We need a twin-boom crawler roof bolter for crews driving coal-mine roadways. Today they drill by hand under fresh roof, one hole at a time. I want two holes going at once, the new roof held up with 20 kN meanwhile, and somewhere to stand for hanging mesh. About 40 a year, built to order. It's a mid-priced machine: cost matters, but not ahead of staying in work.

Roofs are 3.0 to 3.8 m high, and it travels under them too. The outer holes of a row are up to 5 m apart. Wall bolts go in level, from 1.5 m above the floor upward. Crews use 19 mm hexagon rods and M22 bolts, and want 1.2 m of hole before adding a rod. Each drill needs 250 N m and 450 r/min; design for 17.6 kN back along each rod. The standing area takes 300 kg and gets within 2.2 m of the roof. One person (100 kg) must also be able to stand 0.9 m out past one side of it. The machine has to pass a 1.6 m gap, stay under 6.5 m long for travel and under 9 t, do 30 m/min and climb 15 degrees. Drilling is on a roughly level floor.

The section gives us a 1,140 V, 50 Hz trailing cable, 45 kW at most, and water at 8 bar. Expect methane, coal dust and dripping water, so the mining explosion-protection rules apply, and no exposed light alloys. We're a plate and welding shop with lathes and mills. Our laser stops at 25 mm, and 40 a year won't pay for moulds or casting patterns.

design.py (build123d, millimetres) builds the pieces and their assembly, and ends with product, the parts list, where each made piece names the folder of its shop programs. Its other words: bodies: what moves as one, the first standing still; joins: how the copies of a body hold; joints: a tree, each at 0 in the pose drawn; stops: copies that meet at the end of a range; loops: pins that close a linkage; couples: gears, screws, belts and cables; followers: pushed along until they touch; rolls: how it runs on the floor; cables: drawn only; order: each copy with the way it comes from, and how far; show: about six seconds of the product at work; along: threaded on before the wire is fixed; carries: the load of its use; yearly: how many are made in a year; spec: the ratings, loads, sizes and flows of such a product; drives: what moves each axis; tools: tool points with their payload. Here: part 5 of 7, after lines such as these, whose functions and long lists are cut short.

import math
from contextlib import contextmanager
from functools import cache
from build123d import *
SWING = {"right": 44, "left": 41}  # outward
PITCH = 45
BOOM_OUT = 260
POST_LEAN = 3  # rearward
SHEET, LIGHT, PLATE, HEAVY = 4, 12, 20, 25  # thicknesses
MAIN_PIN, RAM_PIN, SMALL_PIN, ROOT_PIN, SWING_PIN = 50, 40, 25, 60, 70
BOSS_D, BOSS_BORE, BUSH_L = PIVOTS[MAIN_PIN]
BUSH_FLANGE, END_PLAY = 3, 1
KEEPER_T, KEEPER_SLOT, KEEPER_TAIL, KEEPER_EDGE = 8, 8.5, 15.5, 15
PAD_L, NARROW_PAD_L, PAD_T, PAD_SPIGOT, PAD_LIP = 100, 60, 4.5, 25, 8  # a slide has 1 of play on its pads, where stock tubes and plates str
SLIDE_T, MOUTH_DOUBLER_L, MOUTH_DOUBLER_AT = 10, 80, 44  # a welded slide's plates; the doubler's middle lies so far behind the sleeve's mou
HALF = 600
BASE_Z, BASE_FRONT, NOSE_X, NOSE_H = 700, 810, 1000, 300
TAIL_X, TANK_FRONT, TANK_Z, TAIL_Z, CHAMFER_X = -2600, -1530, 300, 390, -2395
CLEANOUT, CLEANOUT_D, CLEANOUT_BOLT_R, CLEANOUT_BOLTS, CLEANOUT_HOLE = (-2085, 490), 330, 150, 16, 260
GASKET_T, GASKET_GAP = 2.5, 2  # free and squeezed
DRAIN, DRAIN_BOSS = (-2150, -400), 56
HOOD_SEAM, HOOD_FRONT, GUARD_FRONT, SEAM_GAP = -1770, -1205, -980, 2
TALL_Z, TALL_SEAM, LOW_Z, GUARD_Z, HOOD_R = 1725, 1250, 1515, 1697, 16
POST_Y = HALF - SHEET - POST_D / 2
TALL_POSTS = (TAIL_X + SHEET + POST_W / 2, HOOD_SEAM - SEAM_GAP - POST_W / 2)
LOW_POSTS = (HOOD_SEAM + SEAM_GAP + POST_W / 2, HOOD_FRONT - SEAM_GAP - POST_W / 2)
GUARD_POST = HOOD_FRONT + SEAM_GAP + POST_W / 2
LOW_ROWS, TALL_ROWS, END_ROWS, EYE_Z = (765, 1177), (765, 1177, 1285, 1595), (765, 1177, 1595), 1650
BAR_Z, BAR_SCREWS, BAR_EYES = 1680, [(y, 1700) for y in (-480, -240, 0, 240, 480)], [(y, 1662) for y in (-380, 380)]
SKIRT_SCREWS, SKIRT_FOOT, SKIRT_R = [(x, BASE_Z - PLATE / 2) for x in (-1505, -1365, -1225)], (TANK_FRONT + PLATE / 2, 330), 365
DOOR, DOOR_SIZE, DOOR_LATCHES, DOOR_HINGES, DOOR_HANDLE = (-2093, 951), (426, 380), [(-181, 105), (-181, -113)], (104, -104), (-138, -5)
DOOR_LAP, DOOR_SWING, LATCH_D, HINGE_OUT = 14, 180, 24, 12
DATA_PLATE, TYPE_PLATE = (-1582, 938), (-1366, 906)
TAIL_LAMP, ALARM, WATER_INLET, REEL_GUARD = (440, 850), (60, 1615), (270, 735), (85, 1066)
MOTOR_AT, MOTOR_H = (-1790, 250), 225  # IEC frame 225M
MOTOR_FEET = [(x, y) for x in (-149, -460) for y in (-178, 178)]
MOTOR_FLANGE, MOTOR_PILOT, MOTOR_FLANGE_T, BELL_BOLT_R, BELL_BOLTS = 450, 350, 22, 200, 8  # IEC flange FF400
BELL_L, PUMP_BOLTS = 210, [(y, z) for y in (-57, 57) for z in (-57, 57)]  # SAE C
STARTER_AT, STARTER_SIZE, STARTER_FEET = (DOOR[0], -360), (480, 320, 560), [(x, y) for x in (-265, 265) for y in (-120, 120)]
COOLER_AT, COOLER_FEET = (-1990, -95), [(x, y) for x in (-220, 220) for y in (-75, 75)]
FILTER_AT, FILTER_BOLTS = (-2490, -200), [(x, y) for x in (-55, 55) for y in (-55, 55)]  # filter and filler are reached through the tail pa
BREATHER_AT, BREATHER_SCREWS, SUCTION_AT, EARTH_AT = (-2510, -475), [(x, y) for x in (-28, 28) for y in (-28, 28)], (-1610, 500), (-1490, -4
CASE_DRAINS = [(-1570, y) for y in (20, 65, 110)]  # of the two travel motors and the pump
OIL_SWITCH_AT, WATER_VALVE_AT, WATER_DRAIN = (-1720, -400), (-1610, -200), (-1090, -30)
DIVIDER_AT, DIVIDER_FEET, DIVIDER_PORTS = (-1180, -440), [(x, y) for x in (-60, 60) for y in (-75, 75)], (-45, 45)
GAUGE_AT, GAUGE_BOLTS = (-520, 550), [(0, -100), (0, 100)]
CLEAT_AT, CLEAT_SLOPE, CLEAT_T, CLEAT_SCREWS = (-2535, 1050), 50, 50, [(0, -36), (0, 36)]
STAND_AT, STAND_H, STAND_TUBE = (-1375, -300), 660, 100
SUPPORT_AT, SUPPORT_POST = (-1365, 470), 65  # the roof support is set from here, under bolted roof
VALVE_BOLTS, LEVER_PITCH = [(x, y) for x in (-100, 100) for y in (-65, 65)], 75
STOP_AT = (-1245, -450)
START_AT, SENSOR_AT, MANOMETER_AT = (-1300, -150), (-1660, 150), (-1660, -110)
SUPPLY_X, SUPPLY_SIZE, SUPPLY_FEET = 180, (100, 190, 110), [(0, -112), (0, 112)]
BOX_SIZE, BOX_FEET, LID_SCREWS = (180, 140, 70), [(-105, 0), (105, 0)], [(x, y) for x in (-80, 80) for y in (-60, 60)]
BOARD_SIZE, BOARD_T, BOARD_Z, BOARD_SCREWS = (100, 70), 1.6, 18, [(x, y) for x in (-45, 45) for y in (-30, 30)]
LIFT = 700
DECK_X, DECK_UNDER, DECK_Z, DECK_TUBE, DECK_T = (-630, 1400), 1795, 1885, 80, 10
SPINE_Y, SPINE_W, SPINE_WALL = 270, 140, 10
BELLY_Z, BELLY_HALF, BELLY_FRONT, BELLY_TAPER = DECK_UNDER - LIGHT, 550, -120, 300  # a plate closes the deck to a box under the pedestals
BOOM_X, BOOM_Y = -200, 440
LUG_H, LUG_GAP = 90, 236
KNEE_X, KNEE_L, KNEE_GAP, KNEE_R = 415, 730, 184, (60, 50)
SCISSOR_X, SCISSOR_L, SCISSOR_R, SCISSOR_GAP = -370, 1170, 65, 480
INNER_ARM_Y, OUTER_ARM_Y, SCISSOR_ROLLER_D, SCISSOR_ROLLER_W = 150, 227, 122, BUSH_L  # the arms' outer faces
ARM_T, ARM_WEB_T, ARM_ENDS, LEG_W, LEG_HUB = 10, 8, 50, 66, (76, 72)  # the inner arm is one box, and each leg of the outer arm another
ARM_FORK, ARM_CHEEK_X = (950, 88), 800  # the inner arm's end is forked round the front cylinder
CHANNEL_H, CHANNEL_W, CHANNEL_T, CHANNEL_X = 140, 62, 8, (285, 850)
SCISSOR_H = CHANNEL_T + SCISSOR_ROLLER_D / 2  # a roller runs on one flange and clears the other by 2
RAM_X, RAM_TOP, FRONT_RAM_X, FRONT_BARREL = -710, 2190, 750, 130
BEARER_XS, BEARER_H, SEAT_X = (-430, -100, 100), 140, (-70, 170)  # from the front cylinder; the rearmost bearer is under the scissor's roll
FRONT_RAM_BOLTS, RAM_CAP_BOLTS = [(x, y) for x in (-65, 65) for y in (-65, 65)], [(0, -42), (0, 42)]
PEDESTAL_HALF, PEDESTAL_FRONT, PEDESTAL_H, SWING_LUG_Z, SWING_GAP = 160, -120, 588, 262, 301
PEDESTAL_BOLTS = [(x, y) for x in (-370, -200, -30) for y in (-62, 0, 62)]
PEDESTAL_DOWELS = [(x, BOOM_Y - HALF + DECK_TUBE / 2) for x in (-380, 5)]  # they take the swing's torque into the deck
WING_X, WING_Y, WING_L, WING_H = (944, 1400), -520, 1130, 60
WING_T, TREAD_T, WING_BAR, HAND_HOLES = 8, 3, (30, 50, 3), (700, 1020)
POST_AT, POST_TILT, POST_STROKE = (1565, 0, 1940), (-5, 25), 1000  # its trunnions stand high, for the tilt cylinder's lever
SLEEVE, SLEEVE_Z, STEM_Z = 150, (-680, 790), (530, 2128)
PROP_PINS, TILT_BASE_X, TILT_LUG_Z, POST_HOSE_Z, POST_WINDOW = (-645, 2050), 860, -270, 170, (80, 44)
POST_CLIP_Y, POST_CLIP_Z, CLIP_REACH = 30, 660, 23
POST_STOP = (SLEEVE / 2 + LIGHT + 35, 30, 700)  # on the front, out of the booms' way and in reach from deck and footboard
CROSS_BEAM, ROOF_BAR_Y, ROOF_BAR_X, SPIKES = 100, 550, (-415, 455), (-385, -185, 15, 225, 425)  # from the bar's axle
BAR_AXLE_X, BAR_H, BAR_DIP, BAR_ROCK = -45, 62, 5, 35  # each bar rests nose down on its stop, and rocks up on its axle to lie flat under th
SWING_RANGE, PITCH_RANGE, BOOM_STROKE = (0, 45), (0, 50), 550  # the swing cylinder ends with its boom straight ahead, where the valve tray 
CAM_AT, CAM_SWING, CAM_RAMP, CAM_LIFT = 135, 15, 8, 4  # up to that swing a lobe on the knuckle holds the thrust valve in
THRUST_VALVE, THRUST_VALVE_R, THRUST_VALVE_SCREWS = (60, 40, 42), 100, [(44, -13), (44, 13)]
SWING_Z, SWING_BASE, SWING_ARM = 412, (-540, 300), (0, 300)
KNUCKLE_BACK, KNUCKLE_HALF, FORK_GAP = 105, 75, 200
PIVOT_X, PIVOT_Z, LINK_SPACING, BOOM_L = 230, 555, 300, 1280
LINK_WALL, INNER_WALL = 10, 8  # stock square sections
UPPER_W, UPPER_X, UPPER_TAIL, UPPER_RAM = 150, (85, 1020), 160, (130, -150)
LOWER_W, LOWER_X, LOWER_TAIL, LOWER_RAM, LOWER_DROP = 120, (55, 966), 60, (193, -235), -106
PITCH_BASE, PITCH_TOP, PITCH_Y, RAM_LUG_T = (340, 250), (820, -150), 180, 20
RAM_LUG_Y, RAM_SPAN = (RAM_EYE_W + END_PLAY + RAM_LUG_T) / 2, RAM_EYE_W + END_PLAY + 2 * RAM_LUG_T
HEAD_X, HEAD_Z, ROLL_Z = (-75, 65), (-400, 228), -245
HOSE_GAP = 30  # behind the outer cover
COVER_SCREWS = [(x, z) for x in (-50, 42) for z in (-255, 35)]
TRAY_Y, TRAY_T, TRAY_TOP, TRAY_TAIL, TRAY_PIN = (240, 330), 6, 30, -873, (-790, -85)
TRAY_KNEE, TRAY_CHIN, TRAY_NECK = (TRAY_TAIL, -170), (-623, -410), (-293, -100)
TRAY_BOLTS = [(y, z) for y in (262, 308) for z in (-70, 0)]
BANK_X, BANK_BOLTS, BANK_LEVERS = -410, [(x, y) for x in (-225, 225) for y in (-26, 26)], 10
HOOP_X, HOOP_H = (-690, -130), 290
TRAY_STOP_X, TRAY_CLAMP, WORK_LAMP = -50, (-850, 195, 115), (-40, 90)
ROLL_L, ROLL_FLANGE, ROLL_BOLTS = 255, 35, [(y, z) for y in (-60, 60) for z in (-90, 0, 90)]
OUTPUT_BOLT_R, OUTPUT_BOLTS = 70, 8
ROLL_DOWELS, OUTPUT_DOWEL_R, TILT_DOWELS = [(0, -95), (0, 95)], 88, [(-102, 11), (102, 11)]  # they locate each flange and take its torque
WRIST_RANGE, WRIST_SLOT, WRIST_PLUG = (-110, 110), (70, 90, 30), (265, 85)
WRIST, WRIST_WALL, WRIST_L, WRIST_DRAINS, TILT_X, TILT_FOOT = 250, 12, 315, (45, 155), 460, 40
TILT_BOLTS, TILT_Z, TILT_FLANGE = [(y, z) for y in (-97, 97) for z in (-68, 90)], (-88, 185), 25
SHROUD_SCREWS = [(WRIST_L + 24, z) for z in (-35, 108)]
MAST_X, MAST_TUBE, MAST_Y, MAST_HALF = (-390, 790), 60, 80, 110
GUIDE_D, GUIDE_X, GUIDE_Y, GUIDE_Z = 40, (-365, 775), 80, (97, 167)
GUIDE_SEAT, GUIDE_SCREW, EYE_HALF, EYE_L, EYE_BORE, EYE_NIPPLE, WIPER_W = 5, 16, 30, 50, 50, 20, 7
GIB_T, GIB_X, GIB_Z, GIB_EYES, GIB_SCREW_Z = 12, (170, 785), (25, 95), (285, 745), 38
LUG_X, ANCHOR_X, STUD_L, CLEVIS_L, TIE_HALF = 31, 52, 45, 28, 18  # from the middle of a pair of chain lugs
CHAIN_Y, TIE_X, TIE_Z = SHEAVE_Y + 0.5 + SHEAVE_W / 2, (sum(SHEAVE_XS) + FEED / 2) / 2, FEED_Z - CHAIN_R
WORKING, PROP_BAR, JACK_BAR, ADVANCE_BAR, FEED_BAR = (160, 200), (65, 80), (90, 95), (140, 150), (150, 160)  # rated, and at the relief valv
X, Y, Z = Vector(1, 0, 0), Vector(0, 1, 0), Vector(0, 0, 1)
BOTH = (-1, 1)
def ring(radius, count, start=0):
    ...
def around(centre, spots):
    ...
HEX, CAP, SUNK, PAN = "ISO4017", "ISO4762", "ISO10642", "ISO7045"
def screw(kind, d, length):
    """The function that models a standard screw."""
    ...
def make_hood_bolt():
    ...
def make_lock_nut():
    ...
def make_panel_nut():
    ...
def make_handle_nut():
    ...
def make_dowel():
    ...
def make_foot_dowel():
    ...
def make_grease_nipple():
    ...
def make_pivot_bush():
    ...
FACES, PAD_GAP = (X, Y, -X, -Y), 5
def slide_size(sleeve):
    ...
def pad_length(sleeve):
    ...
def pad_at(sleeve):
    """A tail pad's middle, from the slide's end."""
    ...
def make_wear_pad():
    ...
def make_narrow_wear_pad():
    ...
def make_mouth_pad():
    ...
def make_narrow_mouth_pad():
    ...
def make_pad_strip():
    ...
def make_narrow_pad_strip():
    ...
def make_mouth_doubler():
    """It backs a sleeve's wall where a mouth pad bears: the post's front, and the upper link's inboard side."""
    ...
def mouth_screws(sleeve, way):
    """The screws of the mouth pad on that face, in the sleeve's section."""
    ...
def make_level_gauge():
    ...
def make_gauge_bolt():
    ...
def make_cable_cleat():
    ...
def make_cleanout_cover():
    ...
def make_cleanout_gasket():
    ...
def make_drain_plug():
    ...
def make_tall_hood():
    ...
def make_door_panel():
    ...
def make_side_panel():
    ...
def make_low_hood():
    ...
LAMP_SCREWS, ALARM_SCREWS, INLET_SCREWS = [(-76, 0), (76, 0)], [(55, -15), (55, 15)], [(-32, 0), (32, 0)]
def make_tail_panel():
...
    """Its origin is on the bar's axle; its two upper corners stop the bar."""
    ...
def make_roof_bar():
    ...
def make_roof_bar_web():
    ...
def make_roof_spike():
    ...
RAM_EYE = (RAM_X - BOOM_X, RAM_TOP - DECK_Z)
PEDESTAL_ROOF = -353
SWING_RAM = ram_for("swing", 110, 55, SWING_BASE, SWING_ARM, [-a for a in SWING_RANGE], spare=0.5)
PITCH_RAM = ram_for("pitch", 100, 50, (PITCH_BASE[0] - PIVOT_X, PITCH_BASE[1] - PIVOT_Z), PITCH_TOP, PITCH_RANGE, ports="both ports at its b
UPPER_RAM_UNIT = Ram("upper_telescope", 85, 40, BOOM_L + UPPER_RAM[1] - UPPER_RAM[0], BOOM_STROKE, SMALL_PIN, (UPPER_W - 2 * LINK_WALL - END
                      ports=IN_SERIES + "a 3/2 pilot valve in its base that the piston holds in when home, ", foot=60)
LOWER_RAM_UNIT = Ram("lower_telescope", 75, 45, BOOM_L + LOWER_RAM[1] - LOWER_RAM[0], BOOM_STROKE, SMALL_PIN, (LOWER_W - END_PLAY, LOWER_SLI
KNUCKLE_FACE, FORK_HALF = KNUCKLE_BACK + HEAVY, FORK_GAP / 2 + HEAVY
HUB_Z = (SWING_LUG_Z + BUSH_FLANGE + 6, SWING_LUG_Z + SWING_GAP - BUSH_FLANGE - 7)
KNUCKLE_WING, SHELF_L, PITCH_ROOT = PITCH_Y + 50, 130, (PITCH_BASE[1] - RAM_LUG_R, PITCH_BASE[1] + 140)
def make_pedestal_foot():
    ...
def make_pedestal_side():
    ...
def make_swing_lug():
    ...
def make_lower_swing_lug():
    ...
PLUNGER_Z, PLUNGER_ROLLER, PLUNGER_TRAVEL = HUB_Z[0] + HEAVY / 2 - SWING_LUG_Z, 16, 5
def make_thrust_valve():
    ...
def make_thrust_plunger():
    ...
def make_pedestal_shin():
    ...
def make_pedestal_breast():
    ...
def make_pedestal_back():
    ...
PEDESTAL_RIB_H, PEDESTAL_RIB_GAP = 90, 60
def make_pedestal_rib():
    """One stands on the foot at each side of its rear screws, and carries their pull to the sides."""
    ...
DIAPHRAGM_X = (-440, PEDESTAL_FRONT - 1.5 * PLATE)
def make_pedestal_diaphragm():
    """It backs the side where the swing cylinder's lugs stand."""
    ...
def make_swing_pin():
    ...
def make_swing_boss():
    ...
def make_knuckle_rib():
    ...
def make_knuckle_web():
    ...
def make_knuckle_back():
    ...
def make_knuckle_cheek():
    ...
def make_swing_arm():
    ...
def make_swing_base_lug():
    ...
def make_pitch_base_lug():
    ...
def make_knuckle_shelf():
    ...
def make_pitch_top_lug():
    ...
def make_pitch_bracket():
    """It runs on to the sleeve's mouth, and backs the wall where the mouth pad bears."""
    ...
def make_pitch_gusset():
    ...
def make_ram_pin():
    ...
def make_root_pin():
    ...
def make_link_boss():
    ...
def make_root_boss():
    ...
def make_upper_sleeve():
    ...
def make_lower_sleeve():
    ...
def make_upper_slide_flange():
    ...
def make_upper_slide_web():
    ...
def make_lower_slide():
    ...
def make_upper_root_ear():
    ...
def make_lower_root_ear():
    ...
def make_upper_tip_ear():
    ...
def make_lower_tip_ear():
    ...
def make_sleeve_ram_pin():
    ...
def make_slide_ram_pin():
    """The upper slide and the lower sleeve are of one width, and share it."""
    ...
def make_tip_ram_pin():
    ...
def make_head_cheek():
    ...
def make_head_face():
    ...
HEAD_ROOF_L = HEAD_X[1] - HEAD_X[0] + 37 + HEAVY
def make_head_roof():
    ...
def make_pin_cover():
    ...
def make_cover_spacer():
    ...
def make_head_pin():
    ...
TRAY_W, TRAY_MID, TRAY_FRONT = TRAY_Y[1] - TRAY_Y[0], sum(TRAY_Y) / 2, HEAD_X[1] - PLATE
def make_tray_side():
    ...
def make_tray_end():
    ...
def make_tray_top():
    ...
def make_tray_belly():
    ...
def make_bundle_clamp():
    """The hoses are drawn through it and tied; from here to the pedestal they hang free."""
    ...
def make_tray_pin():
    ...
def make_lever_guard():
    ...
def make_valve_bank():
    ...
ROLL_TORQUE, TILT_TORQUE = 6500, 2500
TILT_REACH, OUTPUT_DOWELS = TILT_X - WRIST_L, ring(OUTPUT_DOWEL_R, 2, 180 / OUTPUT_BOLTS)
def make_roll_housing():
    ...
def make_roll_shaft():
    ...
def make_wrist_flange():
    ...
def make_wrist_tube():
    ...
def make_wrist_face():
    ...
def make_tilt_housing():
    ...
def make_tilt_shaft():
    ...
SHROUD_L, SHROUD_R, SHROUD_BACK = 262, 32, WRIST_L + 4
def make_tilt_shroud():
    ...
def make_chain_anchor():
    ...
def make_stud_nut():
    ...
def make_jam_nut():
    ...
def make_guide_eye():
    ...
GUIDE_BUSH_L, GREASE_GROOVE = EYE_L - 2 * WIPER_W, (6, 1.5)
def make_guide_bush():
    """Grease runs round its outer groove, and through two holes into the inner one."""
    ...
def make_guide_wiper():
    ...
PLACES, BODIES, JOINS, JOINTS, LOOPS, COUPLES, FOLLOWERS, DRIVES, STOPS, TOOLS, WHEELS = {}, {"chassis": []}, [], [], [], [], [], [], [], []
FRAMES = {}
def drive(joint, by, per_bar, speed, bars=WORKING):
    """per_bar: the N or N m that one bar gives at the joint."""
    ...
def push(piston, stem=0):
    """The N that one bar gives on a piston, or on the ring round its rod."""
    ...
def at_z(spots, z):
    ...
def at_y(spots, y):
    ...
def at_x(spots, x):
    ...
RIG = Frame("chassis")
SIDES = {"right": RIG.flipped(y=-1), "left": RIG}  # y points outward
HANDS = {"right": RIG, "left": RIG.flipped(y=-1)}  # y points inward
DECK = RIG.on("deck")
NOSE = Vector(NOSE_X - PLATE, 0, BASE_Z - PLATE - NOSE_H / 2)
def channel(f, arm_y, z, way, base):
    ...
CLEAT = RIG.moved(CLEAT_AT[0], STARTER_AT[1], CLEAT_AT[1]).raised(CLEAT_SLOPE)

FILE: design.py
def fit_power_pack():
    top = RIG.moved(z=BASE_Z)
    motor = top.moved(*MOTOR_AT, HEAVY)
    shaft = motor.moved(z=MOTOR_H)
    rotor = shaft.on("pump shaft")
    shaft.joint(rotor.body, "hinge", rotor.body, (0, 0, 0), X)
    with motor.group("pump set", Z, 1100):
        motor.step([motor.copy(make_main_motor, motor.flat(0)), rotor.copy(make_motor_rotor, shaft.along((0, 0, 0), X))], Z)
        rotor.put(make_coupling, shaft.along((0, 0, 0), X), X)
        shaft.put(make_bell_housing, shaft.along((0, 0, 0), X), X)
        for side in BOTH:
            shaft.screws(screw(HEX, 16, 45), at_x([p for p in FLANGE_BOLTS if p[0] * side > 0], -MOTOR_FLANGE_T), -X, 46, then=Y * side * 300)
        shaft.step([f.copy(make, shaft.along((BELL_L, 0, 0), X)) for f, make in ((shaft, make_pump), (rotor, make_pump_shaft))], X)
        shaft.screws(screw(CAP, 12, 40), at_x(PUMP_BOLTS, BELL_L + 20), X, 45)
    motor.screws(screw(CAP, 16, 45), at_z(MOTOR_FEET, 28), Z)
    for make, at, feet, bolt, seat in ((make_cooler, COOLER_AT, COOLER_FEET, screw(CAP, 10, 25), 8), (make_starter, STARTER_AT, STARTER_FEET, screw(HEX, 12, 30), 12), (make_return_filter, FILTER_AT, FILTER_BOLTS, screw(CAP, 10, 30), 12),
                                       (make_suction_strainer, SUCTION_AT, FILTER_BOLTS, screw(CAP, 10, 30), 12), (make_breather, BREATHER_AT, BREATHER_SCREWS, screw(CAP, 6, 20), 4),
                                       (make_flow_divider, DIVIDER_AT, DIVIDER_FEET, screw(CAP, 10, 25), 8)):
        top.put(make, top.flat(0, *at), Z, 1100)
        top.screws(bolt, at_z(around(at, feet), seat), Z)
    for make, spots in ((make_drain_union, CASE_DRAINS), (make_oil_switch, [OIL_SWITCH_AT]), (make_water_valve, [WATER_VALVE_AT])):
        top.screws(make, at_z(spots, 0), Z, 220)
    CLEAT.put(make_cable_cleat, CLEAT.along((0, -CLEAT_T / 2, 0), Y), Y, 60)
    CLEAT.screws(screw(CAP, 10, 60), at_y(CLEAT_SCREWS, CLEAT_T / 2), Y)
    RIG.put(make_level_gauge, RIG.along((TAIL_X, *GAUGE_AT), -X), -X)
    RIG.screws(make_gauge_bolt, at_x(around(GAUGE_AT, GAUGE_BOLTS), TAIL_X - 18), -X)
    RIG.put(make_lamp, RIG.along(NOSE + X * (PLATE / 2), X), X)
    RIG.screws(screw(CAP, 8, 20), [NOSE + Vector(PLATE / 2 + 8, *p) for p in LAMP_SCREWS], X)
    top.screws(screw(CAP, 10, 16), [(*EARTH_AT, 0)], Z)  # the chassis's earth screw, on bare metal
    box = top.moved(*STARTER_AT, STARTER_SIZE[2])
    box.put(make_relay_box, box.flat(0))
    box.put(make_safe_supply, box.flat(0, SUPPLY_X))
    box.screws(screw(HEX, 8, 20), at_z(STARTER_STUDS, 8), Z)
    box.put(make_trip_board, box.flat(BOARD_Z))
    box.screws(screw(PAN, 3, 8), at_z(BOARD_SCREWS, BOARD_Z + BOARD_T), Z)
    box.put(make_relay_box_lid, box.flat(BOX_SIZE[2] + 5))
    box.screws(screw(CAP, 6, 20), at_z(LID_SCREWS, BOX_SIZE[2] + 10), Z)
    for make, at in ((make_lever_valve, STAND_AT), (make_support_valve, SUPPORT_AT)):
        stand = top.moved(*at, STAND_H)
        stand.put(make, stand.flat(0))
        stand.screws(screw(CAP, 10, 25), at_z(VALVE_BOLTS, 12), Z)
    RIG.put(make_drain_plug, RIG.along((*DRAIN, TANK_Z), -Z), -Z, 50)
    for f in SIDES.values():
        f.put(make_cleanout_gasket, f.side(HALF + GASKET_GAP / 2, *CLEANOUT), Y)
        f.put(make_cleanout_cover, f.side(HALF + GASKET_GAP + SHEET / 2, *CLEANOUT), Y)
        f.screws(screw(HEX, 8, 16), at_y(around(CLEANOUT, ring(CLEANOUT_BOLT_R, CLEANOUT_BOLTS)), HALF + GASKET_GAP + SHEET), Y)


def fit_door(wall, panel_):
    door, opened = wall.on("door"), {}
    leaf = door.put(make_door, door.side(SHEET / 2), Y)
    for z in DOOR_HINGES:
        place = wall.along((DOOR_SIZE[0] / 2, 0, z), Y)
        halves = [wall.copy(make_hinge_post, place), door.copy(make_hinge_flag, place)]
        wall.step(halves, Y)
        JOINS.extend(([halves[0], panel_, "weld"], [halves[1], leaf, "weld"]))
    for name, p in zip(("upper latch", "lower latch"), at_y(DOOR_LATCHES, 0)):
        unit = [door.copy(make_latch_housing, door.along(p, Y)), door.copy(make_latch_cam, door.along(p, Y), name)]
        door.step(unit, -Y, 50)
        JOINS.append([unit[0], leaf, "weld"])
        door.joint(name, "hinge", name, p, Y, (0, 90), holds_by=unit)
        opened[name] = 90
    door.put(make_door_handle, door.along((DOOR_HANDLE[0], SHEET, DOOR_HANDLE[1]), Y), Y)
    door.screws(screw(CAP, 6, 20), at_y(around(DOOR_HANDLE, HANDLE_SCREWS), SHEET + 8), Y)
    door.screws(make_handle_nut, at_y(around(DOOR_HANDLE, HANDLE_SCREWS), 0), -Y)
    wall.joint("door", "hinge", "door", (DOOR_SIZE[0] / 2, HINGE_OUT, 0), -Z, (0, DOOR_SWING), after=opened, holds_by="hand", lifts_off=True)


def fit_hoods():
    right, tail = SIDES["right"], RIG.moved(TAIL_X)
    with right.group("door panel", Y):
        fit_door(right.moved(DOOR[0], HALF, DOOR[1]), right.put(make_door_panel, right.side(HALF - SHEET / 2)))
    RIG.put(make_side_panel, RIG.side(HALF - SHEET / 2), Y)
    RIG.put(make_tall_hood, RIG.flat(BASE_Z), Z, 600)
    with RIG.group("low hood", Z, 1100):
        hood_ = RIG.put(make_low_hood, RIG.flat(BASE_Z))
        for make, at in ((make_data_plate, DATA_PLATE), (make_type_plate, TYPE_PLATE)):
            right.put(make, right.side(HALF + 0.5, *at), Y, glue=hood_)
        for make, at in ((make_stop_button, STOP_AT), (make_start_button, START_AT), (make_methane_sensor, SENSOR_AT), (make_pressure_gauge, MANOMETER_AT)):
            RIG.put(make, RIG.flat(LOW_Z, *at))
            RIG.put(make_lock_nut, RIG.along((*at, LOW_Z - SHEET), -Z), -Z, 50)
    RIG.put(make_brow_panel, RIG.cross(HOOD_SEAM - SEAM_GAP + SHEET / 2), [X * 30, Z * 300])
    RIG.screws(make_hood_bolt, [(HOOD_SEAM - SEAM_GAP + SHEET, side * POST_Y, END_ROWS[-1]) for side in BOTH], X)
    with RIG.group("tail panel", -X):
        wall = tail.put(make_tail_panel, tail.cross(SHEET / 2))
        tail.put(make_vent_guard, tail.plane((0, *REEL_GUARD), Y, -X), -X, weld=wall)
        tail.put(make_lamp_guard, tail.along((0, *TAIL_LAMP), -X), -X, weld=wall)
        for make, at, spots in ((make_lamp, TAIL_LAMP, LAMP_SCREWS), (make_alarm, ALARM, ALARM_SCREWS), (make_water_inlet, WATER_INLET, INLET_SCREWS)):
            spots = around(at, [(-u, v) for u, v in spots])
            tail.put(make, tail.along((0, *at), -X, -Y), -X)
            tail.screws(screw(CAP, 8, 20), at_x(spots, -8), -X)
            tail.screws(make_panel_nut, at_x(spots, SHEET), X)
    tail.screws(make_hood_bolt, at_x([(side * POST_Y, z) for side in BOTH for z in END_ROWS] + BAR_SCREWS, 0), -X)
    tail.screws(make_eye_bolt, at_x(BAR_EYES, 0), -X)
    for f in SIDES.values():
        f.put(make_hose_guard, f.side(HALF - SHEET / 2), Y)
        f.screws(make_hood_bolt, [(x, HALF, z) for xs, rows in ((TALL_POSTS, TALL_ROWS), ((*LOW_POSTS, GUARD_POST), LOW_ROWS)) for x in xs for z in rows], Y)
        f.screws(make_eye_bolt, [(x, HALF, EYE_Z) for x in TALL_POSTS], Y)
        f.put(make_skirt, f.side(HALF - SHEET / 2), Y)
        f.screws(screw(CAP, 8, 16), at_y([*SKIRT_SCREWS, SKIRT_FOOT], HALF), Y)


SCISSOR_RISE = BELLY_Z - BASE_Z - 2 * SCISSOR_H
SCISSOR_ANGLE = math.degrees(math.asin(SCISSOR_RISE / SCISSOR_L))
KNEE_ANGLE = math.degrees(math.asin((DECK_UNDER - BASE_Z - 2 * LUG_H) / 2 / KNEE_L))
OUTER_ARM = RIG.on("outer arm").moved(SCISSOR_X, 0, BASE_Z + SCISSOR_H).raised(SCISSOR_ANGLE)
INNER_ARM = RIG.on("inner arm").moved(SCISSOR_X, 0, BELLY_Z - SCISSOR_H).raised(-SCISSOR_ANGLE)


def scissor_rollers(arm, walls, y):
    """Each stub axle is welded through the two walls of its side. Its roller is shut in between its collar and the bush's flange, which the ring holds."""
    faces = [arm.flipped(y=side).moved(SCISSOR_L, y) for side in BOTH]
    axles = [f.put(make_stub_axle, f.along((0, 0, 0), Y, Z), Y, weld=pair) for f, pair in zip(faces, walls)]
    for f, axle in zip(faces, axles):
        seat = (0, STUB_COLLAR + SCISSOR_ROLLER_W, 0)
        with f.group(f"{axle} roller", Y, 80):
            roller = f.put(make_scissor_roller, f.along(seat, -Y))
            f.put(make_pivot_bush, f.along(seat, -Y), Y, 60, press=roller)
        f.clip(MAIN_PIN, (0, seat[1] + BUSH_FLANGE + END_PLAY / 2, 0), Y, axle)


def weld_leg(f, root):
    """One box leg of the outer arm, on its root boss; y of the frame points to its side."""
    inside = f.put(make_outer_arm_side, f.side(OUTER_ARM_Y - LEG_W + ARM_T / 2), Y, weld=root)
    flanges = [f.put(make_outer_arm_flange, f.flat(side * (SCISSOR_R - HEAVY / 2), SCISSOR_L / 2, LEG_Y), Y, weld=inside) for side in BOTH]
    walls = [inside, f.put(make_outer_arm_side, f.side(OUTER_ARM_Y - ARM_T / 2), Y, weld=[root, *flanges])]
    f.put(make_leg_hub, f.side(LEG_Y, SCISSOR_L / 2), Y, weld=walls)
    return walls


def two_stages(barrel, name, top):
    stage = barrel.on(f"{name} stage")
    barrel.joint(stage.body, "slide", stage.body, (0, 0, 0), Z, (-LIFT / 2, 0))
    stage.joint(f"{name} rod", "slide", f"{name} rod", (0, 0, 0), Z, (-LIFT / 2, 0))
    barrel.on("deck").loop(f"{name} rod", (0, 0, top), Y)


def fit_lift():
    inner, outer = INNER_ARM, OUTER_ARM
    with RIG.group("scissor", [-X * 150, Z * 300]):
        floor = inner.put(make_inner_arm_web, inner.flat(-ARM_WEB_Z))
        cheeks = [inner.put(make_inner_arm_cheek, inner.side(side * (ARM_FORK[1] + ARM_T)), weld=floor) for side in BOTH]
        roof = inner.put(make_inner_arm_web, inner.flat(ARM_WEB_Z), weld=cheeks)
        sides = [inner.put(make_inner_arm_side, inner.side(side * (INNER_ARM_Y - ARM_T / 2)), Y * side, weld=[floor, roof]) for side in BOTH]
        hubs = [inner.put(make, inner.along((x, 0, 0), Y, way), Y, 500, weld=sides) for make, x, way in ((make_upper_scissor_boss, 0, -X), (make_centre_boss, SCISSOR_L / 2, Z))]
        scissor_rollers(inner, zip(sides, cheeks), INNER_ARM_Y)
        inner.bushes(hubs[0], SPINE_GAP, (0, 0, 0), Y, -X)
        inner.bushes(hubs[1], CENTRE_GAP, (SCISSOR_L / 2, 0, 0), Y, Z, ROOT_PIN)
        with RIG.group("outer arm", [inner.way(X) * 250, outer.way(-X) * SCISSOR_L]):
            root = outer.put(make_scissor_boss, outer.along((0, 0, 0), Y))
            scissor_rollers(outer, [weld_leg(outer.flipped(y=side), root) for side in BOTH], OUTER_ARM_Y)
            outer.bushes(root, SCISSOR_GAP, (0, 0, 0), Y)
        outer.pin(make_centre_pin, ROOT_PIN, CENTRE_SPAN, (SCISSOR_L / 2, 0, 0), Y)
        for arm, y in ((inner, INNER_ARM_Y), (outer, OUTER_ARM_Y)):
            for side in BOTH:
                arm.screws(make_grease_nipple, [(SCISSOR_L, side * (y + STUB_GREASE[0]), 0)], -Y * side, 50)
    RIG.pin(make_scissor_pin, MAIN_PIN, SCISSOR_GAP + 2 * PLATE, outer.origin, Y)
    RIG.joint("outer arm", "hinge", "outer arm", outer.origin, Y)
    outer.joint("inner arm", "hinge", "inner arm", (SCISSOR_L / 2, 0, 0), Y)
    DECK.loop("inner arm", inner.origin, Y)

    front = RIG.moved(FRONT_RAM_X, 0, BASE_Z)
    unit = [front.copy(make, front.flat(0), body) for make, body in ((make_front_barrel, "chassis"), (make_front_stage, "front lift stage"), (make_front_rod, "front lift rod"))]
    front.step(unit, Z, 400)
    front.screws(screw(HEX, 12, 40), at_z(FRONT_RAM_BOLTS, PLATE), Z)
    front.joint("lift", "slide", "deck", (0, 0, 0), Z, (-LIFT, 0))
    two_stages(front, "front lift", DECK_UNDER - BASE_Z)
    drive("lift", [unit[0], unit[2]], 3 * push(LIFT_STAGE + 10) / 2, 60)
    for hand, f in SIDES.items():
        ram = f.moved(RAM_X, BOOM_Y, BASE_Z + LUG_H)
        barrel = FRAMES[f"{hand} lift"] = ram.on(f"{hand} lift barrel")
        unit = [ram.copy(make, ram.along((0, 0, 0), Z), body) for make, body in ((make_lift_barrel, barrel.body), (make_lift_stage, f"{hand} lift stage"), (make_lift_rod, f"{hand} lift rod"))]
        ram.step(unit, Z)
        ram.kept_pin(make_lug_pin, LUG_GAP + 2 * PLATE, (0, LUG_GAP / 2 + PLATE, 0), Y, Z)
        ram.joint(barrel.body, "hinge", barrel.body, (0, 0, 0), Y)
        two_stages(barrel, f"{hand} lift", LIFT_RAM_L)


def fit_knee(hand):
    foot, top = SIDES[hand].moved(KNEE_X, BOOM_Y, BASE_Z + LUG_H), SIDES[hand].on("deck").moved(KNEE_X, BOOM_Y, DECK_UNDER - LUG_H)
    lower, upper = foot.on(f"{hand} lower knee").raised(180 - KNEE_ANGLE), top.on(f"{hand} upper knee").raised(180 + KNEE_ANGLE)
    with foot.group(lower.body, X + Z, 60):
        web = lower.put(make_lower_knee_web, lower.flat(KNEE_R[0] - 5, sum(KNEE_WEB) / 2))
        sides = [lower.put(make_lower_knee_side, lower.side(side * SHIN_Y), Y * side, weld=web) for side in BOTH]
        lower.bushes(lower.put(make_lug_boss, lower.along((0, 0, 0), Y), Y, weld=sides), LUG_GAP, (0, 0, 0), Y)
    foot.kept_pin(make_lug_pin, LUG_GAP + 2 * PLATE, (0, LUG_GAP / 2 + PLATE, 0), Y, Z)
    with top.group(upper.body, X, 400):
        web = upper.put(make_upper_knee_web, upper.flat(5 - KNEE_R[1], sum(KNEE_WEB) / 2))
        sides = [upper.put(make_upper_knee_side, upper.side(side * THIGH_Y), Y * side, weld=web) for side in BOTH]
        hubs = [upper.put(make, upper.along((x, 0, 0), Y, way), Y, weld=sides) for make, x, way in ((make_lug_boss, 0, X), (make_knee_boss, KNEE_L, -X))]
        upper.bushes(hubs[0], LUG_GAP, (0, 0, 0), Y)
        upper.bushes(hubs[1], KNEE_GAP, (KNEE_L, 0, 0), Y, -X)
    lower.pin(make_knee_pin, MAIN_PIN, KNEE_GAP + 2 * PLATE, (KNEE_L, 0, 0), -Y)
    top.kept_pin(make_lug_pin, LUG_GAP + 2 * PLATE, (0, LUG_GAP / 2 + PLATE, 0), Y, -Z)
    foot.joint(lower.body, "hinge", lower.body, (0, 0, 0), Y)
    lower.joint(upper.body, "hinge", upper.body, (KNEE_L, 0, 0), Y)
    top.loop(upper.body, (0, 0, 0), Y)


WING = DECK.moved(0, WING_Y, DECK_Z + WING_H / 2)

def fit_deck():
    middle, ends = DECK_UNDER + DECK_TUBE / 2, (DECK_X[0] + PLATE / 2, DECK_X[1] - PLATE / 2)
    halves = [side.on("deck") for side in SIDES.values()]
    with DECK.group("deck", [X * 140, Z * 600]):
        top = DECK.put(make_deck_plate, DECK.flat(DECK_Z - DECK_T / 2))
        plates = [DECK.put(make, DECK.cross(x, 0, middle), -Z, weld=top) for make, x in zip((make_deck_tail, make_deck_end), ends)]
        rails, spines = [], []
        for f in halves:
            rail, spine = (f.put(make, f.along((DECK_X[0] + PLATE, y, middle), X, way), -Z, weld=[top, *plates]) for make, y, way in ((make_deck_rail, HALF - DECK_TUBE / 2, Z), (make_deck_spine, SPINE_Y, Y)))
            for x in BOLSTER_XS:
                f.put(make_bolster, f.along((x, BOLSTER_Y[0], middle), Y, Z), -Z, weld=[top, rail, spine])
            for side, beam in ((1, rail), (-1, spine)):
                f.put(make_main_lug, f.flipped(z=-1).side(BOOM_Y + side * (LUG_GAP + PLATE) / 2, KNEE_X, LUG_H - DECK_UNDER), -Z, weld=beam)
            rails.append(rail)
            spines.append(spine)
        web = DECK.put(make_deck_web, DECK.cross(BELLY_FRONT - PLATE, 0, middle), -Z, weld=[top, *spines])
        belly = DECK.put(make_deck_belly, DECK.flat(BELLY_Z + LIGHT / 2), -Z, weld=[plates[0], web, *rails, *spines])
        for f in halves:
            f.put(make_scissor_lug, f.flipped(z=-1).side((SPINE_GAP + PLATE) / 2, SCISSOR_X, SCISSOR_H - BELLY_Z), -Z, weld=belly)
            channel(f, OUTER_ARM_Y, BELLY_Z - CHANNEL_H / 2, -Z, belly)
        ribs = [DECK.put(make_seat_rib, DECK.cross(FRONT_RAM_X + x - side * PLATE / 2, 0, middle + HEAVY / 2), -Z, weld=[top, *spines]) for side, x in zip(BOTH, SEAT_X)]
        seat = DECK.put(make_ram_seat, DECK.flat(DECK_UNDER + HEAVY / 2, FRONT_RAM_X), -Z, weld=ribs + spines)
        for side in BOTH:
            DECK.put(make_small_lug, DECK.plane((TILT_BASE_X, side * RAM_LUG_Y, DECK_UNDER - SMALL_LUG_H), X, -Z), -Z, weld=seat)
            y = side * (NOSE_GAP + HEAVY) / 2
            rib = DECK.put(make_nose_rib, DECK.side(y, sum(NOSE_RIB_X) / 2, middle), -Z, weld=[top, ribs[1], plates[1]])
            DECK.put(make_deck_nose, DECK.side(y, POST_AT[0], POST_AT[2]), X, weld=[plates[1], rib])
        for x in (WING_X[0] + WING_T + END_PLAY + PLATE / 2, WING_X[1] - WING_T - END_PLAY - PLATE / 2):
            WING.put(make_wing_lug, WING.cross(x), weld=top)
    DECK.pin(make_upper_scissor_pin, MAIN_PIN, SPINE_GAP + 2 * PLATE, INNER_ARM.origin, Y)
    DECK.screws(screw(CAP, 12, 35), at_z(around((FRONT_RAM_X, 0), RAM_CAP_BOLTS), DECK_UNDER - 15), -Z, 200, then=X * 900)
    for f in HANDS.values():
        f.on("deck").moved(BOOM_X, -BOOM_Y).dowels(make_foot_dowel, at_z(PEDESTAL_DOWELS, DECK_Z), Z, top)

    wing = WING.on("footboard").flipped(y=-1)
    with wing.group("footboard", Z):
        tread = wing.put(make_wing_tread, wing.plane((sum(WING_X) / 2, 0, (WING_H - TREAD_T) / 2), Y, X))
        sides = [wing.put(make_wing_side, wing.cross(x), X * side, weld=tread) for side, x in zip(BOTH, (WING_X[0] + WING_T / 2, WING_X[1] - WING_T / 2))]
        for y in WING_BARS:
            wing.put(make_wing_bar, wing.along((WING_X[0] + WING_T, y, (WING_H - WING_BAR[1]) / 2 - TREAD_T), X), -Z, weld=[tread, *sides])
    span = WING_T + END_PLAY + PLATE
    for side, x in zip(BOTH, WING_X):
        WING.pin(make_wing_pin, SMALL_PIN, span, (x - side * span / 2, 0, 0), -X * side, shims=0)
    WING.joint("footboard", "hinge", "footboard", (sum(WING_X) / 2, 0, 0), -X, (0, 180), holds_by="hand")
    STOPS.extend({"joint": "footboard", "at": at, "between": [sides[0], top]} for at in (0, 180))


def weld_slide(tail, sleeve, make_flange, make_web, web_t):
    """Gives its four walls in the order of FACES; tail is a frame on the slide's tail, with its z along the slide."""
    flange_x, web_y = ((slide_size(sleeve) - t) / 2 for t in (SLIDE_T, web_t))
    first = tail.put(make_flange, tail.plane((-flange_x, 0, 0), Z, Y))
    webs = [tail.put(make_web, tail.plane((0, side * web_y, 0), Z, X), X, weld=first) for side in BOTH]
    last = tail.put(make_flange, tail.plane((flange_x, 0, 0), Z, Y), X, weld=webs)
    return [last, webs[1], first, webs[0]]


def wear_pads(walls, sleeve, tail):
    """tail is a frame on the slide's tail, with its z along the slide."""
    for way, wall in zip(FACES, walls):
        tail.put(make_narrow_wear_pad if sleeve == LOWER_W else make_wear_pad, tail.along(way * (slide_size(sleeve) / 2) + Z * pad_at(sleeve), -way, Z.cross(way)), way, 30, press=wall)


def mouth_pads(sleeve, mouth):
    """They are pushed in along the slide; mouth is a frame on the sleeve's end, with its z pointing out."""
    for way in FACES:
        place = Plane(mouth.point(way * (sleeve / 2 - LINK_WALL)), mouth.way(Z).cross(mouth.way(way)), mouth.way(way)).location
        mouth.put(make_narrow_mouth_pad if sleeve == LOWER_W else make_mouth_pad, place, [Z * (pad_length(sleeve) + 10), way * 30])
        mouth.put(make_narrow_pad_strip if sleeve == LOWER_W else make_pad_strip, mouth.along(way * ((sleeve - LINK_WALL) / 2) + Z * PAD_LIP, Z, Z.cross(way)), way, 100)
        mouth.screws(screw(CAP, 6, 25), [p + Z * (PAD_LIP + SHEET) for p in mouth_screws(sleeve, way)], Z, 30, then=way * 100)


def fit_roof_bars(head, beam):
    """Each bar rocks on a stub axle in the beam's end, shut in between its collar and the bush's flange, which the ring holds."""
    for hand, side in zip(SIDES, BOTH):
        face = head.flipped(y=side).moved(BAR_AXLE_X, BEAM_HALF + HEAVY)
        end = face.put(make_beam_end, face.side(-HEAVY / 2), Y, weld=beam)
        axle = face.put(make_bar_axle, face.along((0, 0, 0), Y), Y, weld=end)
        f = face.on(f"{hand} roof bar").moved(y=STUB_COLLAR + BUSH_L / 2).raised(-BAR_DIP)
        with f.group(f.body, Y, 80):
            web = f.put(make_roof_bar_web, f.side(0))
            hub_ = f.put(make_bar_hub, f.side(0), Y, weld=web)
            bar = f.put(make_roof_bar, f.flat(BAR_H + LIGHT / 2), weld=web)
            for x in SPIKES:
                f.put(make_roof_spike, f.along((x, 0, BAR_H + LIGHT), Z), Z, 50, weld=bar)
            f.put(make_pivot_bush, f.along((0, BUSH_L / 2, 0), -Y), Y, 60, press=hub_)
        face.clip(MAIN_PIN, (0, STUB_COLLAR + BUSH_FLANGE + BUSH_L + END_PLAY / 2, 0), Y, axle)
        face.joint(f.body, "hinge", f.body, (0, 0, 0), -Y, (0, BAR_ROCK), holds_by="load")
        STOPS.extend({"joint": f.body, "at": at, "between": [bar, end]} for at in (0, BAR_ROCK))


def fit_roof_support():
    post = FRAMES["post"] = DECK.on("post").moved(*POST_AT).raised(POST_LEAN)
    stem = post.on("post stem")
    with post.group("roof support", X):
        with post.group("post sleeve", Z):
            sleeve = post.put(make_post_sleeve, post.along((0, 0, SLEEVE_Z[0]), Z, Y))
            doubler = post.put(make_post_doubler, post.cross(-(SLEEVE + LIGHT) / 2, 0, TILT_LUG_Z), -X, weld=sleeve)
            for side in BOTH:
                post.put(make_post_lug, post.plane((TILT_TOP[0], side * RAM_LUG_Y, TILT_TOP[1]), Z, -X), -X, weld=doubler)
            post.put(make_post_clip, post.plane((-SLEEVE / 2 - CLIP_REACH, -POST_CLIP_Y, POST_CLIP_Z), Y, -X), -X, weld=sleeve)
            post.put(make_mouth_doubler, post.plane(((SLEEVE + LIGHT) / 2, 0, SLEEVE_Z[1] - MOUTH_DOUBLER_AT), Z, Y), X, weld=sleeve)
            post.put(make_stop_bracket, post.plane(Vector(POST_STOP) - Z * (LIGHT / 2), -Y, X), X, weld=sleeve)
            post.put(make_stop_button, post.along(POST_STOP, Z))
            pads = {side: post.put(make_trunnion_pad, post.side(side * (SLEEVE + HEAVY) / 2), Y * side, weld=sleeve) for side in BOTH}
            for side, pad_ in pads.items():
                post.put(make_trunnion_bush, post.along((0, side * (SLEEVE / 2 + HEAVY), 0), -Y * side), Y * side, 60, press=pad_)
        unit = [post.copy(PROP_RAM.barrel, post.plane((0, 0, PROP_PINS[0]), Z, Y)), stem.copy(PROP_RAM.rod, post.plane((0, 0, PROP_PINS[1]), Z, Y))]
        post.step(unit, Z, 1600)
        post.pin(make_sleeve_pin, SMALL_PIN, SLEEVE, (0, 0, PROP_PINS[0]), Y, shims=0)
        with stem.group("post stem", Z, 1700):
            walls = weld_slide(stem.moved(z=STEM_Z[0]), SLEEVE, make_post_stem_flange, make_post_stem_web, INNER_WALL)
            cap = stem.put(make_post_cap, stem.flat(STEM_Z[1] + PLATE / 2), weld=walls)
            for side in BOTH:
                stem.put(make_rocker_lug, stem.cross(side * (ROCKER_SPAN - RAM_LUG_T) / 2, 0, ROCKER_Z), weld=cap)
            wear_pads(walls, SLEEVE, stem.moved(z=STEM_Z[0]))
        mouth_pads(SLEEVE, post.moved(z=SLEEVE_Z[1]))
        stem.pin(make_stem_pin, SMALL_PIN, STEM, (0, 0, PROP_PINS[1]), Y, shims=0)
        head = stem.on("roof beam").moved(z=ROCKER_Z)
        with head.group(head.body, Z):
            beam = head.put(make_roof_beam, head.along((0, 0, 0), Y))
            head.put(make_rocker_boss, head.along((0, 0, 0), X), X, weld=beam)
            fit_roof_bars(head, beam)
        stem.pin(make_rocker_pin, RAM_PIN, ROCKER_SPAN, (0, 0, ROCKER_Z), X)
    nose = DECK.moved(*POST_AT)
    for side in BOTH:
        nose.kept_pin(make_trunnion, TRUNNION_L, (0, side * (NOSE_GAP / 2 + HEAVY), 0), Y * side, Z)
        nose.screws(make_grease_nipple, [(0, side * (NOSE_GAP / 2 + HEAVY + KEEPER_TAIL), 0)], Y * side, 20)
    base, tip = (TILT_BASE[0], 0, TILT_BASE[1]), (TILT_TOP[0], 0, TILT_TOP[1])
    tilt = nose.ram(TILT_RAM, "support tilt", base, post, tip, Y, -Z)
    nose.pin(make_ram_pin, RAM_PIN, RAM_SPAN, base, Y, then=-Z * 300)
    post.pin(make_ram_pin, RAM_PIN, RAM_SPAN, tip, Y)
    nose.joint("support tilt", "hinge", "post", (0, 0, 0), Y, [a + POST_LEAN for a in POST_TILT])
    post.joint("support lift", "slide", "post stem", (0, 0, 0), Z, (-POST_STROKE, 0))
    stem.joint(head.body, "hinge", head.body, (0, 0, ROCKER_Z), X, (-ROCK, ROCK), holds_by="load")
    STOPS.extend({"joint": head.body, "at": round(side * ROCK, 2), "between": [beam, cap]} for side in BOTH)
    drive("support tilt", tilt, push(TILT_RAM.piston) * TILT_RAM.lever, 10)
    drive("support lift", unit, push(PROP_RAM.piston), 100, PROP_BAR)


def fit_pedestal(hand):
    f = FRAMES[f"{hand} pedestal"] = HANDS[hand].on("deck").moved(BOOM_X, -BOOM_Y, DECK_Z)
    with f.group(f"{hand} pedestal", [Z * 25, X * 300]):
        foot = f.put(make_pedestal_foot, f.flat(HEAVY / 2))
        sides = [f.put(make_pedestal_side, f.side(side * (PEDESTAL_HALF - PLATE / 2)), weld=foot) for side in BOTH]
        for side in BOTH[::-1]:
            f.put(make_pedestal_rib, f.cross(PEDESTAL_BOLTS[0][0] + side * (PEDESTAL_RIB_GAP + LIGHT) / 2, 0, HEAVY + PEDESTAL_RIB_H / 2), -X, weld=[foot, *sides])
        x = PEDESTAL_FRONT - PLATE
        shin = f.put(make_pedestal_shin, f.cross(x, 0, SWING_LUG_Z / 2), X, weld=[foot, *sides])
        low = f.put(make_lower_swing_lug, f.flat(SWING_LUG_Z - HEAVY / 2), X, 500, weld=[shin, *sides])
        breast = f.put(make_pedestal_breast, f.cross(x, 0, SWING_LUG_Z + SWING_GAP / 2), X, weld=[low, *sides])
        f.put(make_pedestal_diaphragm, f.flat(SWING_Z, sum(DIAPHRAGM_X) / 2), weld=[breast, *sides])
        f.put(make_swing_lug, f.flat(PEDESTAL_H - HEAVY / 2), weld=[breast, *sides])
        back = f.moved(PEDESTAL_ROOF, 0, PEDESTAL_H).raised(230)
        back.put(make_pedestal_back, back.plane((140, 0, 14), Y, X), -Z, weld=sides)
        for side in BOTH:
            f.put(make_swing_base_lug, f.flat(SWING_Z + side * RAM_LUG_Y), Y, weld=sides[1])
        valve = FRAMES[f"{hand} thrust valve"] = f.turned(CAM_AT).moved(THRUST_VALVE_R, 0, SWING_LUG_Z)
        unit = [valve.copy(make, valve.along((0, 0, 0), Z), body) for make, body in ((make_thrust_valve, f.body), (make_thrust_plunger, f"{hand} thrust plunger"))]
        f.step(unit, [Z * 5, X * 300])
        f.step([valve.copy(screw(CAP, 6, 55), valve.along(p, Z)) for p in at_z(THRUST_VALVE_SCREWS, THRUST_VALVE[2])], [Z * 60, X * 300])
    valve.joint(f"{hand} thrust plunger", "slide", f"{hand} thrust plunger", (0, 0, PLUNGER_Z), X, (0, PLUNGER_TRAVEL))
    FOLLOWERS.append({"joint": f"{hand} thrust plunger", "between": [unit[1]], "toward": -1})
    f.screws(screw(CAP, 20, 130), at_z(PEDESTAL_BOLTS, BELLY_Z - DECK_Z), -Z, 140)
    f.pin(make_lift_pin, MAIN_PIN, 2 * PEDESTAL_HALF, (RAM_EYE[0], 0, RAM_EYE[1]), Y)
    return f


def fit_knuckle(hand, pedestal):
    k = FRAMES[f"{hand} knuckle"] = pedestal.on(f"{hand} knuckle").turned(-SWING[hand])
    middle = SWING_LUG_Z + SWING_GAP / 2 - END_PLAY / 2
    with k.group(k.body, X):
        back = k.put(make_knuckle_back, k.cross(KNUCKLE_BACK + HEAVY / 2))
        ribs = [k.put(make_knuckle_rib, k.flat(z), -X, weld=back) for z in (HUB_Z[0] + HEAVY / 2, HUB_Z[1] - HEAVY / 2)]
        hub = k.put(make_swing_boss, k.along((0, 0, middle), Z, -X), Z, 400, weld=ribs)
        webs = [k.put(make_knuckle_web, k.side(side * (KNUCKLE_HALF - PLATE / 2), KNUCKLE_BACK / 2, middle), Y * side, weld=[back, *ribs]) for side in BOTH]
        cheeks = [k.put(make_knuckle_cheek, k.side(side * (FORK_HALF - HEAVY / 2)), X, weld=back) for side in BOTH]
        for side, z in zip(BOTH, PITCH_ROOT):
            k.put(make_swing_arm, k.flat(SWING_Z + side * RAM_LUG_Y), Y, weld=[webs[1], back])
            k.put(make_pitch_base_lug, k.side(PITCH_Y + side * RAM_LUG_Y), X, weld=back)
            k.put(make_knuckle_shelf, k.flat(z + side * PLATE / 2, KNUCKLE_FACE + SHELF_L / 2, (FORK_HALF + KNUCKLE_WING) / 2), Z * side, weld=[back, cheeks[1]])
        k.bushes(hub, SWING_GAP, (0, 0, middle), Z, -X, SWING_PIN)
    FOLLOWERS[-1]["between"].append(ribs[0])
    pedestal.pin(make_swing_pin, SWING_PIN, SWING_GAP + 2 * HEAVY, (0, 0, SWING_LUG_Z + SWING_GAP / 2), -Z, then=-Y * 400)
    base, tip = (*SWING_BASE, SWING_Z), (*SWING_ARM, SWING_Z)
    unit = pedestal.ram(SWING_RAM, f"{hand} swing", base, k, tip, -Z, Y, 100)
    pedestal.pin(make_ram_pin, RAM_PIN, RAM_SPAN, base, -Z)
    k.pin(make_ram_pin, RAM_PIN, RAM_SPAN, tip, -Z)
    pedestal.joint(f"{hand} swing", "hinge", k.body, (0, 0, SWING_Z), -Z, [a - SWING[hand] for a in SWING_RANGE])
    drive(f"{hand} swing", unit, push(SWING_RAM.piston, SWING_RAM.stem) * SWING_RAM.lever, 15)
    return k


def weld_link(f, walls, make_ear, make_boss, width, x):
    ears = [f.put(make_ear, f.side(side * (width + PLATE) / 2, x), Y * side, weld=wall) for side, wall in zip(BOTH, walls)]
    return f.put(make_boss, f.along((x, 0, 0), Y, Z), Y, weld=ears)


def fit_link(hand, k, level):
    upper = level == "upper"
    make_sleeve, root_ear, tip_ear, base_pin, tip_pin, unit, (start, mouth), tail, width, pins, drop = (
        (make_upper_sleeve, make_upper_root_ear, make_upper_tip_ear, make_sleeve_ram_pin, make_slide_ram_pin, UPPER_RAM_UNIT, UPPER_X, UPPER_TAIL, UPPER_W, UPPER_RAM, 0) if upper else
        (make_lower_sleeve, make_lower_root_ear, make_lower_tip_ear, make_slide_ram_pin, make_tip_ram_pin, LOWER_RAM_UNIT, LOWER_X, LOWER_TAIL, LOWER_W, LOWER_RAM, LOWER_DROP))
    root = k.moved(PIVOT_X, 0, PIVOT_Z - (0 if upper else LINK_SPACING))
    outer = FRAMES[f"{hand} {level} link"] = root.on(f"{hand} {level} link").raised(PITCH)
    inner = FRAMES[f"{hand} {level} slide"] = outer.on(f"{hand} {level} slide").moved(BOOM_OUT)
    base, tip = (pins[0], 0, drop), (BOOM_L + pins[1], 0, drop)

    def cylinder(way, travel):
        parts = [outer.copy(unit.barrel, outer.flat(drop, base[0])), inner.copy(unit.rod, inner.flat(drop, tip[0]))]
        outer.step(parts, way, travel)
        outer.pin(base_pin, SMALL_PIN, width + 2 * PLATE, base, Y)
        return parts

    with root.group(f"{hand} {level} boom link", Z if upper else X):
        sleeve = outer.put(make_sleeve, outer.along((start, 0, 0), X))
        hub = weld_link(outer, (sleeve, sleeve), root_ear, make_root_boss, width, 0)
        if upper:
            bracket = outer.put(make_pitch_bracket, outer.flat(-(width + HEAVY) / 2, PITCH_TOP[0]), -Z, weld=sleeve)
            for side in BOTH:
                outer.put(make_pitch_top_lug, outer.plane((PITCH_TOP[0], PITCH_Y + side * RAM_LUG_Y, PITCH_TOP[1]), X, -Z), -Z, weld=bracket)
                outer.put(make_pitch_gusset, outer.cross(PITCH_TOP[0] + side * 50), Y, weld=[sleeve, bracket])
            outer.put(make_mouth_doubler, outer.side((width + LIGHT) / 2, mouth - MOUTH_DOUBLER_AT), Y, weld=sleeve)
        outer.bushes(hub, FORK_GAP, (0, 0, 0), Y, Z, ROOT_PIN)
        if upper:
            parts = cylinder(X, 1000)
        with inner.group(inner.body, X, 1200):
            end = inner.moved(tail).raised(-90)
            if upper:
                walls = weld_slide(end, width, make_upper_slide_flange, make_upper_slide_web, SLIDE_T)
            else:
                walls = [inner.put(make_lower_slide, inner.along((tail, 0, 0), X))] * len(FACES)
            inner.bushes(weld_link(inner, (walls[3], walls[1]), tip_ear, make_link_boss, slide_size(width), BOOM_L), FORK_GAP, (BOOM_L, 0, 0), Y, Z)
            wear_pads(walls, width, end)
        mouth_pads(width, outer.moved(mouth).raised(-90))
        if not upper:
            parts = cylinder(-Z, 200)
        inner.pin(tip_pin, SMALL_PIN, slide_size(width) + 2 * PLATE, tip, Y)
    root.kept_pin(make_root_pin, 2 * FORK_HALF, (0, -FORK_HALF, 0), -Y, -Z if upper else Z)
    root.joint(f"{hand} pitch" if upper else outer.body, "hinge", outer.body, (0, 0, 0), -Y, [a - PITCH for a in PITCH_RANGE] if upper else None)
    outer.joint(f"{hand} telescope" if upper else inner.body, "slide", inner.body, (0, 0, 0), X, (-BOOM_OUT, BOOM_STROKE - BOOM_OUT))
    return outer, inner, parts


def fit_boom(hand):
    k = fit_knuckle(hand, fit_pedestal(hand))
    _, lower_slide, _ = fit_link(hand, k, "lower")
    upper, upper_slide, upper_ram = fit_link(hand, k, "upper")
    base, tip = (PITCH_BASE[0], PITCH_Y, PITCH_BASE[1]), (PITCH_TOP[0], PITCH_Y, PITCH_TOP[1])
    unit = k.ram(PITCH_RAM, f"{hand} pitch", base, upper, tip, Y, X - Z, 150)
    k.pin(make_ram_pin, RAM_PIN, RAM_SPAN, base, -Y)
    upper.pin(make_ram_pin, RAM_PIN, RAM_SPAN, tip, -Y)
    drive(f"{hand} pitch", unit, push(PITCH_RAM.piston) * PITCH_RAM.lever, 10)
    drive(f"{hand} telescope", upper_ram, push(UPPER_RAM_UNIT.piston), 70)
    COUPLES.append({"follows": lower_slide.body, "drive": f"{hand} telescope", "ratio": 1, "cable": True})

    head = FRAMES[f"{hand} head"] = upper_slide.on(f"{hand} head").moved(BOOM_L).raised(-PITCH)
    axis = head.moved(HEAD_X[1] + HEAVY, 0, ROLL_Z)
    wrist = FRAMES[f"{hand} wrist"] = axis.on(f"{hand} wrist").moved(ROLL_L + ROLL_FLANGE)
    with head.group(head.body, X):
        face = head.put(make_head_face, head.cross(HEAD_X[1] + HEAVY / 2))
        cheeks = [head.put(make_head_cheek, head.side(side * (FORK_HALF - HEAVY / 2)), -X, weld=face) for side in BOTH]
        head.put(make_head_roof, head.flat(HEAD_Z[1] + LIGHT / 2, HEAD_X[1] + HEAVY - HEAD_ROOF_L / 2), weld=[face, *cheeks])
        axis.dowels(make_dowel, at_x(ROLL_DOWELS, 0), X, face)
        head.put(make_work_lamp, head.along((HEAD_X[1] + HEAVY, *WORK_LAMP), X), X)
        unit = [axis.copy(make_roll_housing, axis.along((0, 0, 0), X)), wrist.copy(make_roll_shaft, axis.along((0, 0, 0), X))]
        axis.step(unit, X)
        axis.screws(screw(HEX, 16, 50), at_x(ROLL_BOLTS, -HEAVY), -X)
    head.step([head.copy(make_head_pin, head.along((0, -FORK_HALF, z), Y)) for z in (0, -LINK_SPACING)], -Y)
    for side in BOTH:
        head.put(make_pin_cover, head.side(side * (FORK_HALF + SHEET / 2)), Y * side, 50)
    head.screws(screw(HEX, 8, 16), at_y(COVER_SCREWS, FORK_HALF + SHEET), Y)
    guard = head.moved(y=-FORK_HALF - SHEET - HOSE_GAP)  # a second cover holds the hoses against the outer cheek
    with guard.group(f"{hand} hose cover", -Y):
        cover = guard.put(make_pin_cover, guard.side(-SHEET / 2))
        for p in at_y(COVER_SCREWS, 0):
            guard.put(make_cover_spacer, guard.along(p, Y), Y, weld=cover)
    guard.screws(screw(HEX, 8, 50), at_y(COVER_SCREWS, -SHEET), -Y)
    upper_slide.joint(head.body, "hinge", head.body, (BOOM_L, 0, 0), Y)
    head.loop(lower_slide.body, (0, 0, -LINK_SPACING), Y)
    axis.joint(f"{hand} roll", "hinge", wrist.body, (0, 0, 0), X, WRIST_RANGE)
    drive(f"{hand} roll", unit, ROLL_TORQUE / WORKING[1], 20)
    fit_tray(hand, head)
    fit_feed(hand, fit_wrist(hand, wrist))


def fit_tray(hand, head):
    tray = head.moved(y=TRAY_MID)
    with tray.group(f"{hand} valve tray", Y, 150):
        end = head.put(make_tray_end, head.cross(TRAY_FRONT + PLATE / 2))
        top = tray.put(make_tray_top, tray.flat(TRAY_TOP - LIGHT / 2), -X, weld=end)
        sides = [tray.put(make_tray_side, tray.side(side * (TRAY_W - TRAY_T) / 2), Y * side, weld=[end, top]) for side in BOTH]
        for a, b in ((TRAY_KNEE, TRAY_CHIN), (TRAY_CHIN, TRAY_NECK)):
            slope = tray.moved((a[0] + b[0]) / 2, 0, (a[1] + b[1]) / 2).raised(math.degrees(math.atan2(b[1] - a[1], b[0] - a[0])))
            slope.put(make_tray_belly, slope.flat(10), -Z, weld=sides)
        tray.put(make_lever_guard, tray.side(0, sum(HOOP_X) / 2, TRAY_TOP), weld=top)
        head.put(make_bundle_clamp, head.cross(TRAY_CLAMP[0]), -Y, weld=sides[0])
        tray.put(make_stop_button, tray.along((TRAY_STOP_X, 0, TRAY_TOP), Z))
        bank = tray.moved(BANK_X, 0, TRAY_TOP)
        bank.put(make_valve_bank, bank.along((0, 0, 0), Z, X if hand == "right" else -X), Y, 150)
        bank.screws(screw(CAP, 10, 25), at_z(BANK_BOLTS, 12), Z, 240, then=Y * 200)
        tray.pin(make_tray_pin, SMALL_PIN, TRAY_W, (TRAY_PIN[0], 0, TRAY_PIN[1]), -Y, shims=0)  # the hose bundle is tied to it
    head.screws(screw(HEX, 12, 45), at_x(TRAY_BOLTS, HEAD_X[1] + HEAVY), X)

def fit_wrist(hand, wrist):
    with wrist.group(wrist.body, X):
        tube_ = wrist.put(make_wrist_tube, wrist.along((PLATE, 0, 0), X, -Z))
        flange = wrist.put(make_wrist_flange, wrist.cross(PLATE / 2), -X, weld=tube_)
        face = wrist.put(make_wrist_face, wrist.cross(WRIST_L - PLATE / 2), X, weld=tube_)
        wrist.dowels(make_dowel, at_x(OUTPUT_DOWELS, 0), -X, flange)
        wrist.dowels(make_dowel, at_x(TILT_DOWELS, WRIST_L), X, face)
    wrist.screws(make_hood_bolt, [(WRIST_PLUG[0], side * WRIST_PLUG[1], -WRIST / 2) for side in BOTH], -Z)
    wrist.screws(screw(CAP, 16, 45), at_x(ring(OUTPUT_BOLT_R, OUTPUT_BOLTS), PLATE), X, 350)
    mast = FRAMES[f"{hand} mast"] = wrist.on(f"{hand} mast").moved(TILT_X, 0, TILT_Z[1] + TILT_FLANGE + PLATE)
    unit = [wrist.copy(make_tilt_housing, wrist.along((TILT_X, 0, 0), Z)), mast.copy(make_tilt_shaft, wrist.along((TILT_X, 0, 0), Z))]
    wrist.step(unit, X)
    wrist.screws(screw(CAP, 16, 60), at_x(TILT_BOLTS, WRIST_L + TILT_FOOT), X)
    wrist.put(make_tilt_shroud, wrist.along((SHROUD_BACK, 0, 0), Z, -Y if hand == "right" else Y), X)
    for side in BOTH:
        wrist.screws(screw(CAP, 8, 16), at_y(SHROUD_SCREWS, side * WRIST / 2), Y * side)
    wrist.joint(f"{hand} tilt", "hinge", mast.body, (TILT_X, 0, TILT_Z[1]), Z, WRIST_RANGE)
    drive(f"{hand} tilt", unit, TILT_TORQUE / WORKING[1], 20)
    return mast


def guide_side(f, name, make_gib, gib_at, eyes, z, up):
    """A gib with two bushed eyes, threaded on its guide rod; y of the frame points to its side, and the nipples lie that way up from the rod."""
    with f.group(name, X, 1200):
        gib = f.put(make_gib, f.side(MAST_HALF + GIB_T / 2, *gib_at))
        names = [f.put(make_guide_eye, f.plane((x, GUIDE_Y, z), Y, up), -Y, weld=gib) for x in eyes]
        for way, x, eye in zip((X, -X), eyes, names):
            middle = Vector(x, GUIDE_Y, z)
            f.put(make_guide_bush, f.along(middle, X), way, EYE_L, press=eye)
            for out in (X, -X):
                f.put(make_guide_wiper, f.along(middle + out * (GUIDE_BUSH_L / 2), out), out, 20, press=eye)
            f.put(make_grease_nipple, f.along(middle + Y * EYE_HALF + up * EYE_NIPPLE, Y), Y, 20)


def chain_ends(f, x, z):
    """Four anchors in two lugs, each between two nuts; these tension the chains, and even out each pair."""
    for k, (out, side) in enumerate([(out, side) for out in (X, -X) for side in BOTH], 1):
        p = Vector(x, side * CHAIN_Y, z)
        with f.group(f"{f.body} anchor {k}", out, 60):
            f.put(make_chain_anchor, f.along(p + out * ANCHOR_X, out, Z))
            f.put(make_jam_nut, f.along(p + out * (LUG_X + PLATE / 2), out), -out, STUD_L)
        f.screws(make_stud_nut, [p + out * (LUG_X - PLATE / 2)], -out, 15, then=Y * side * 40)
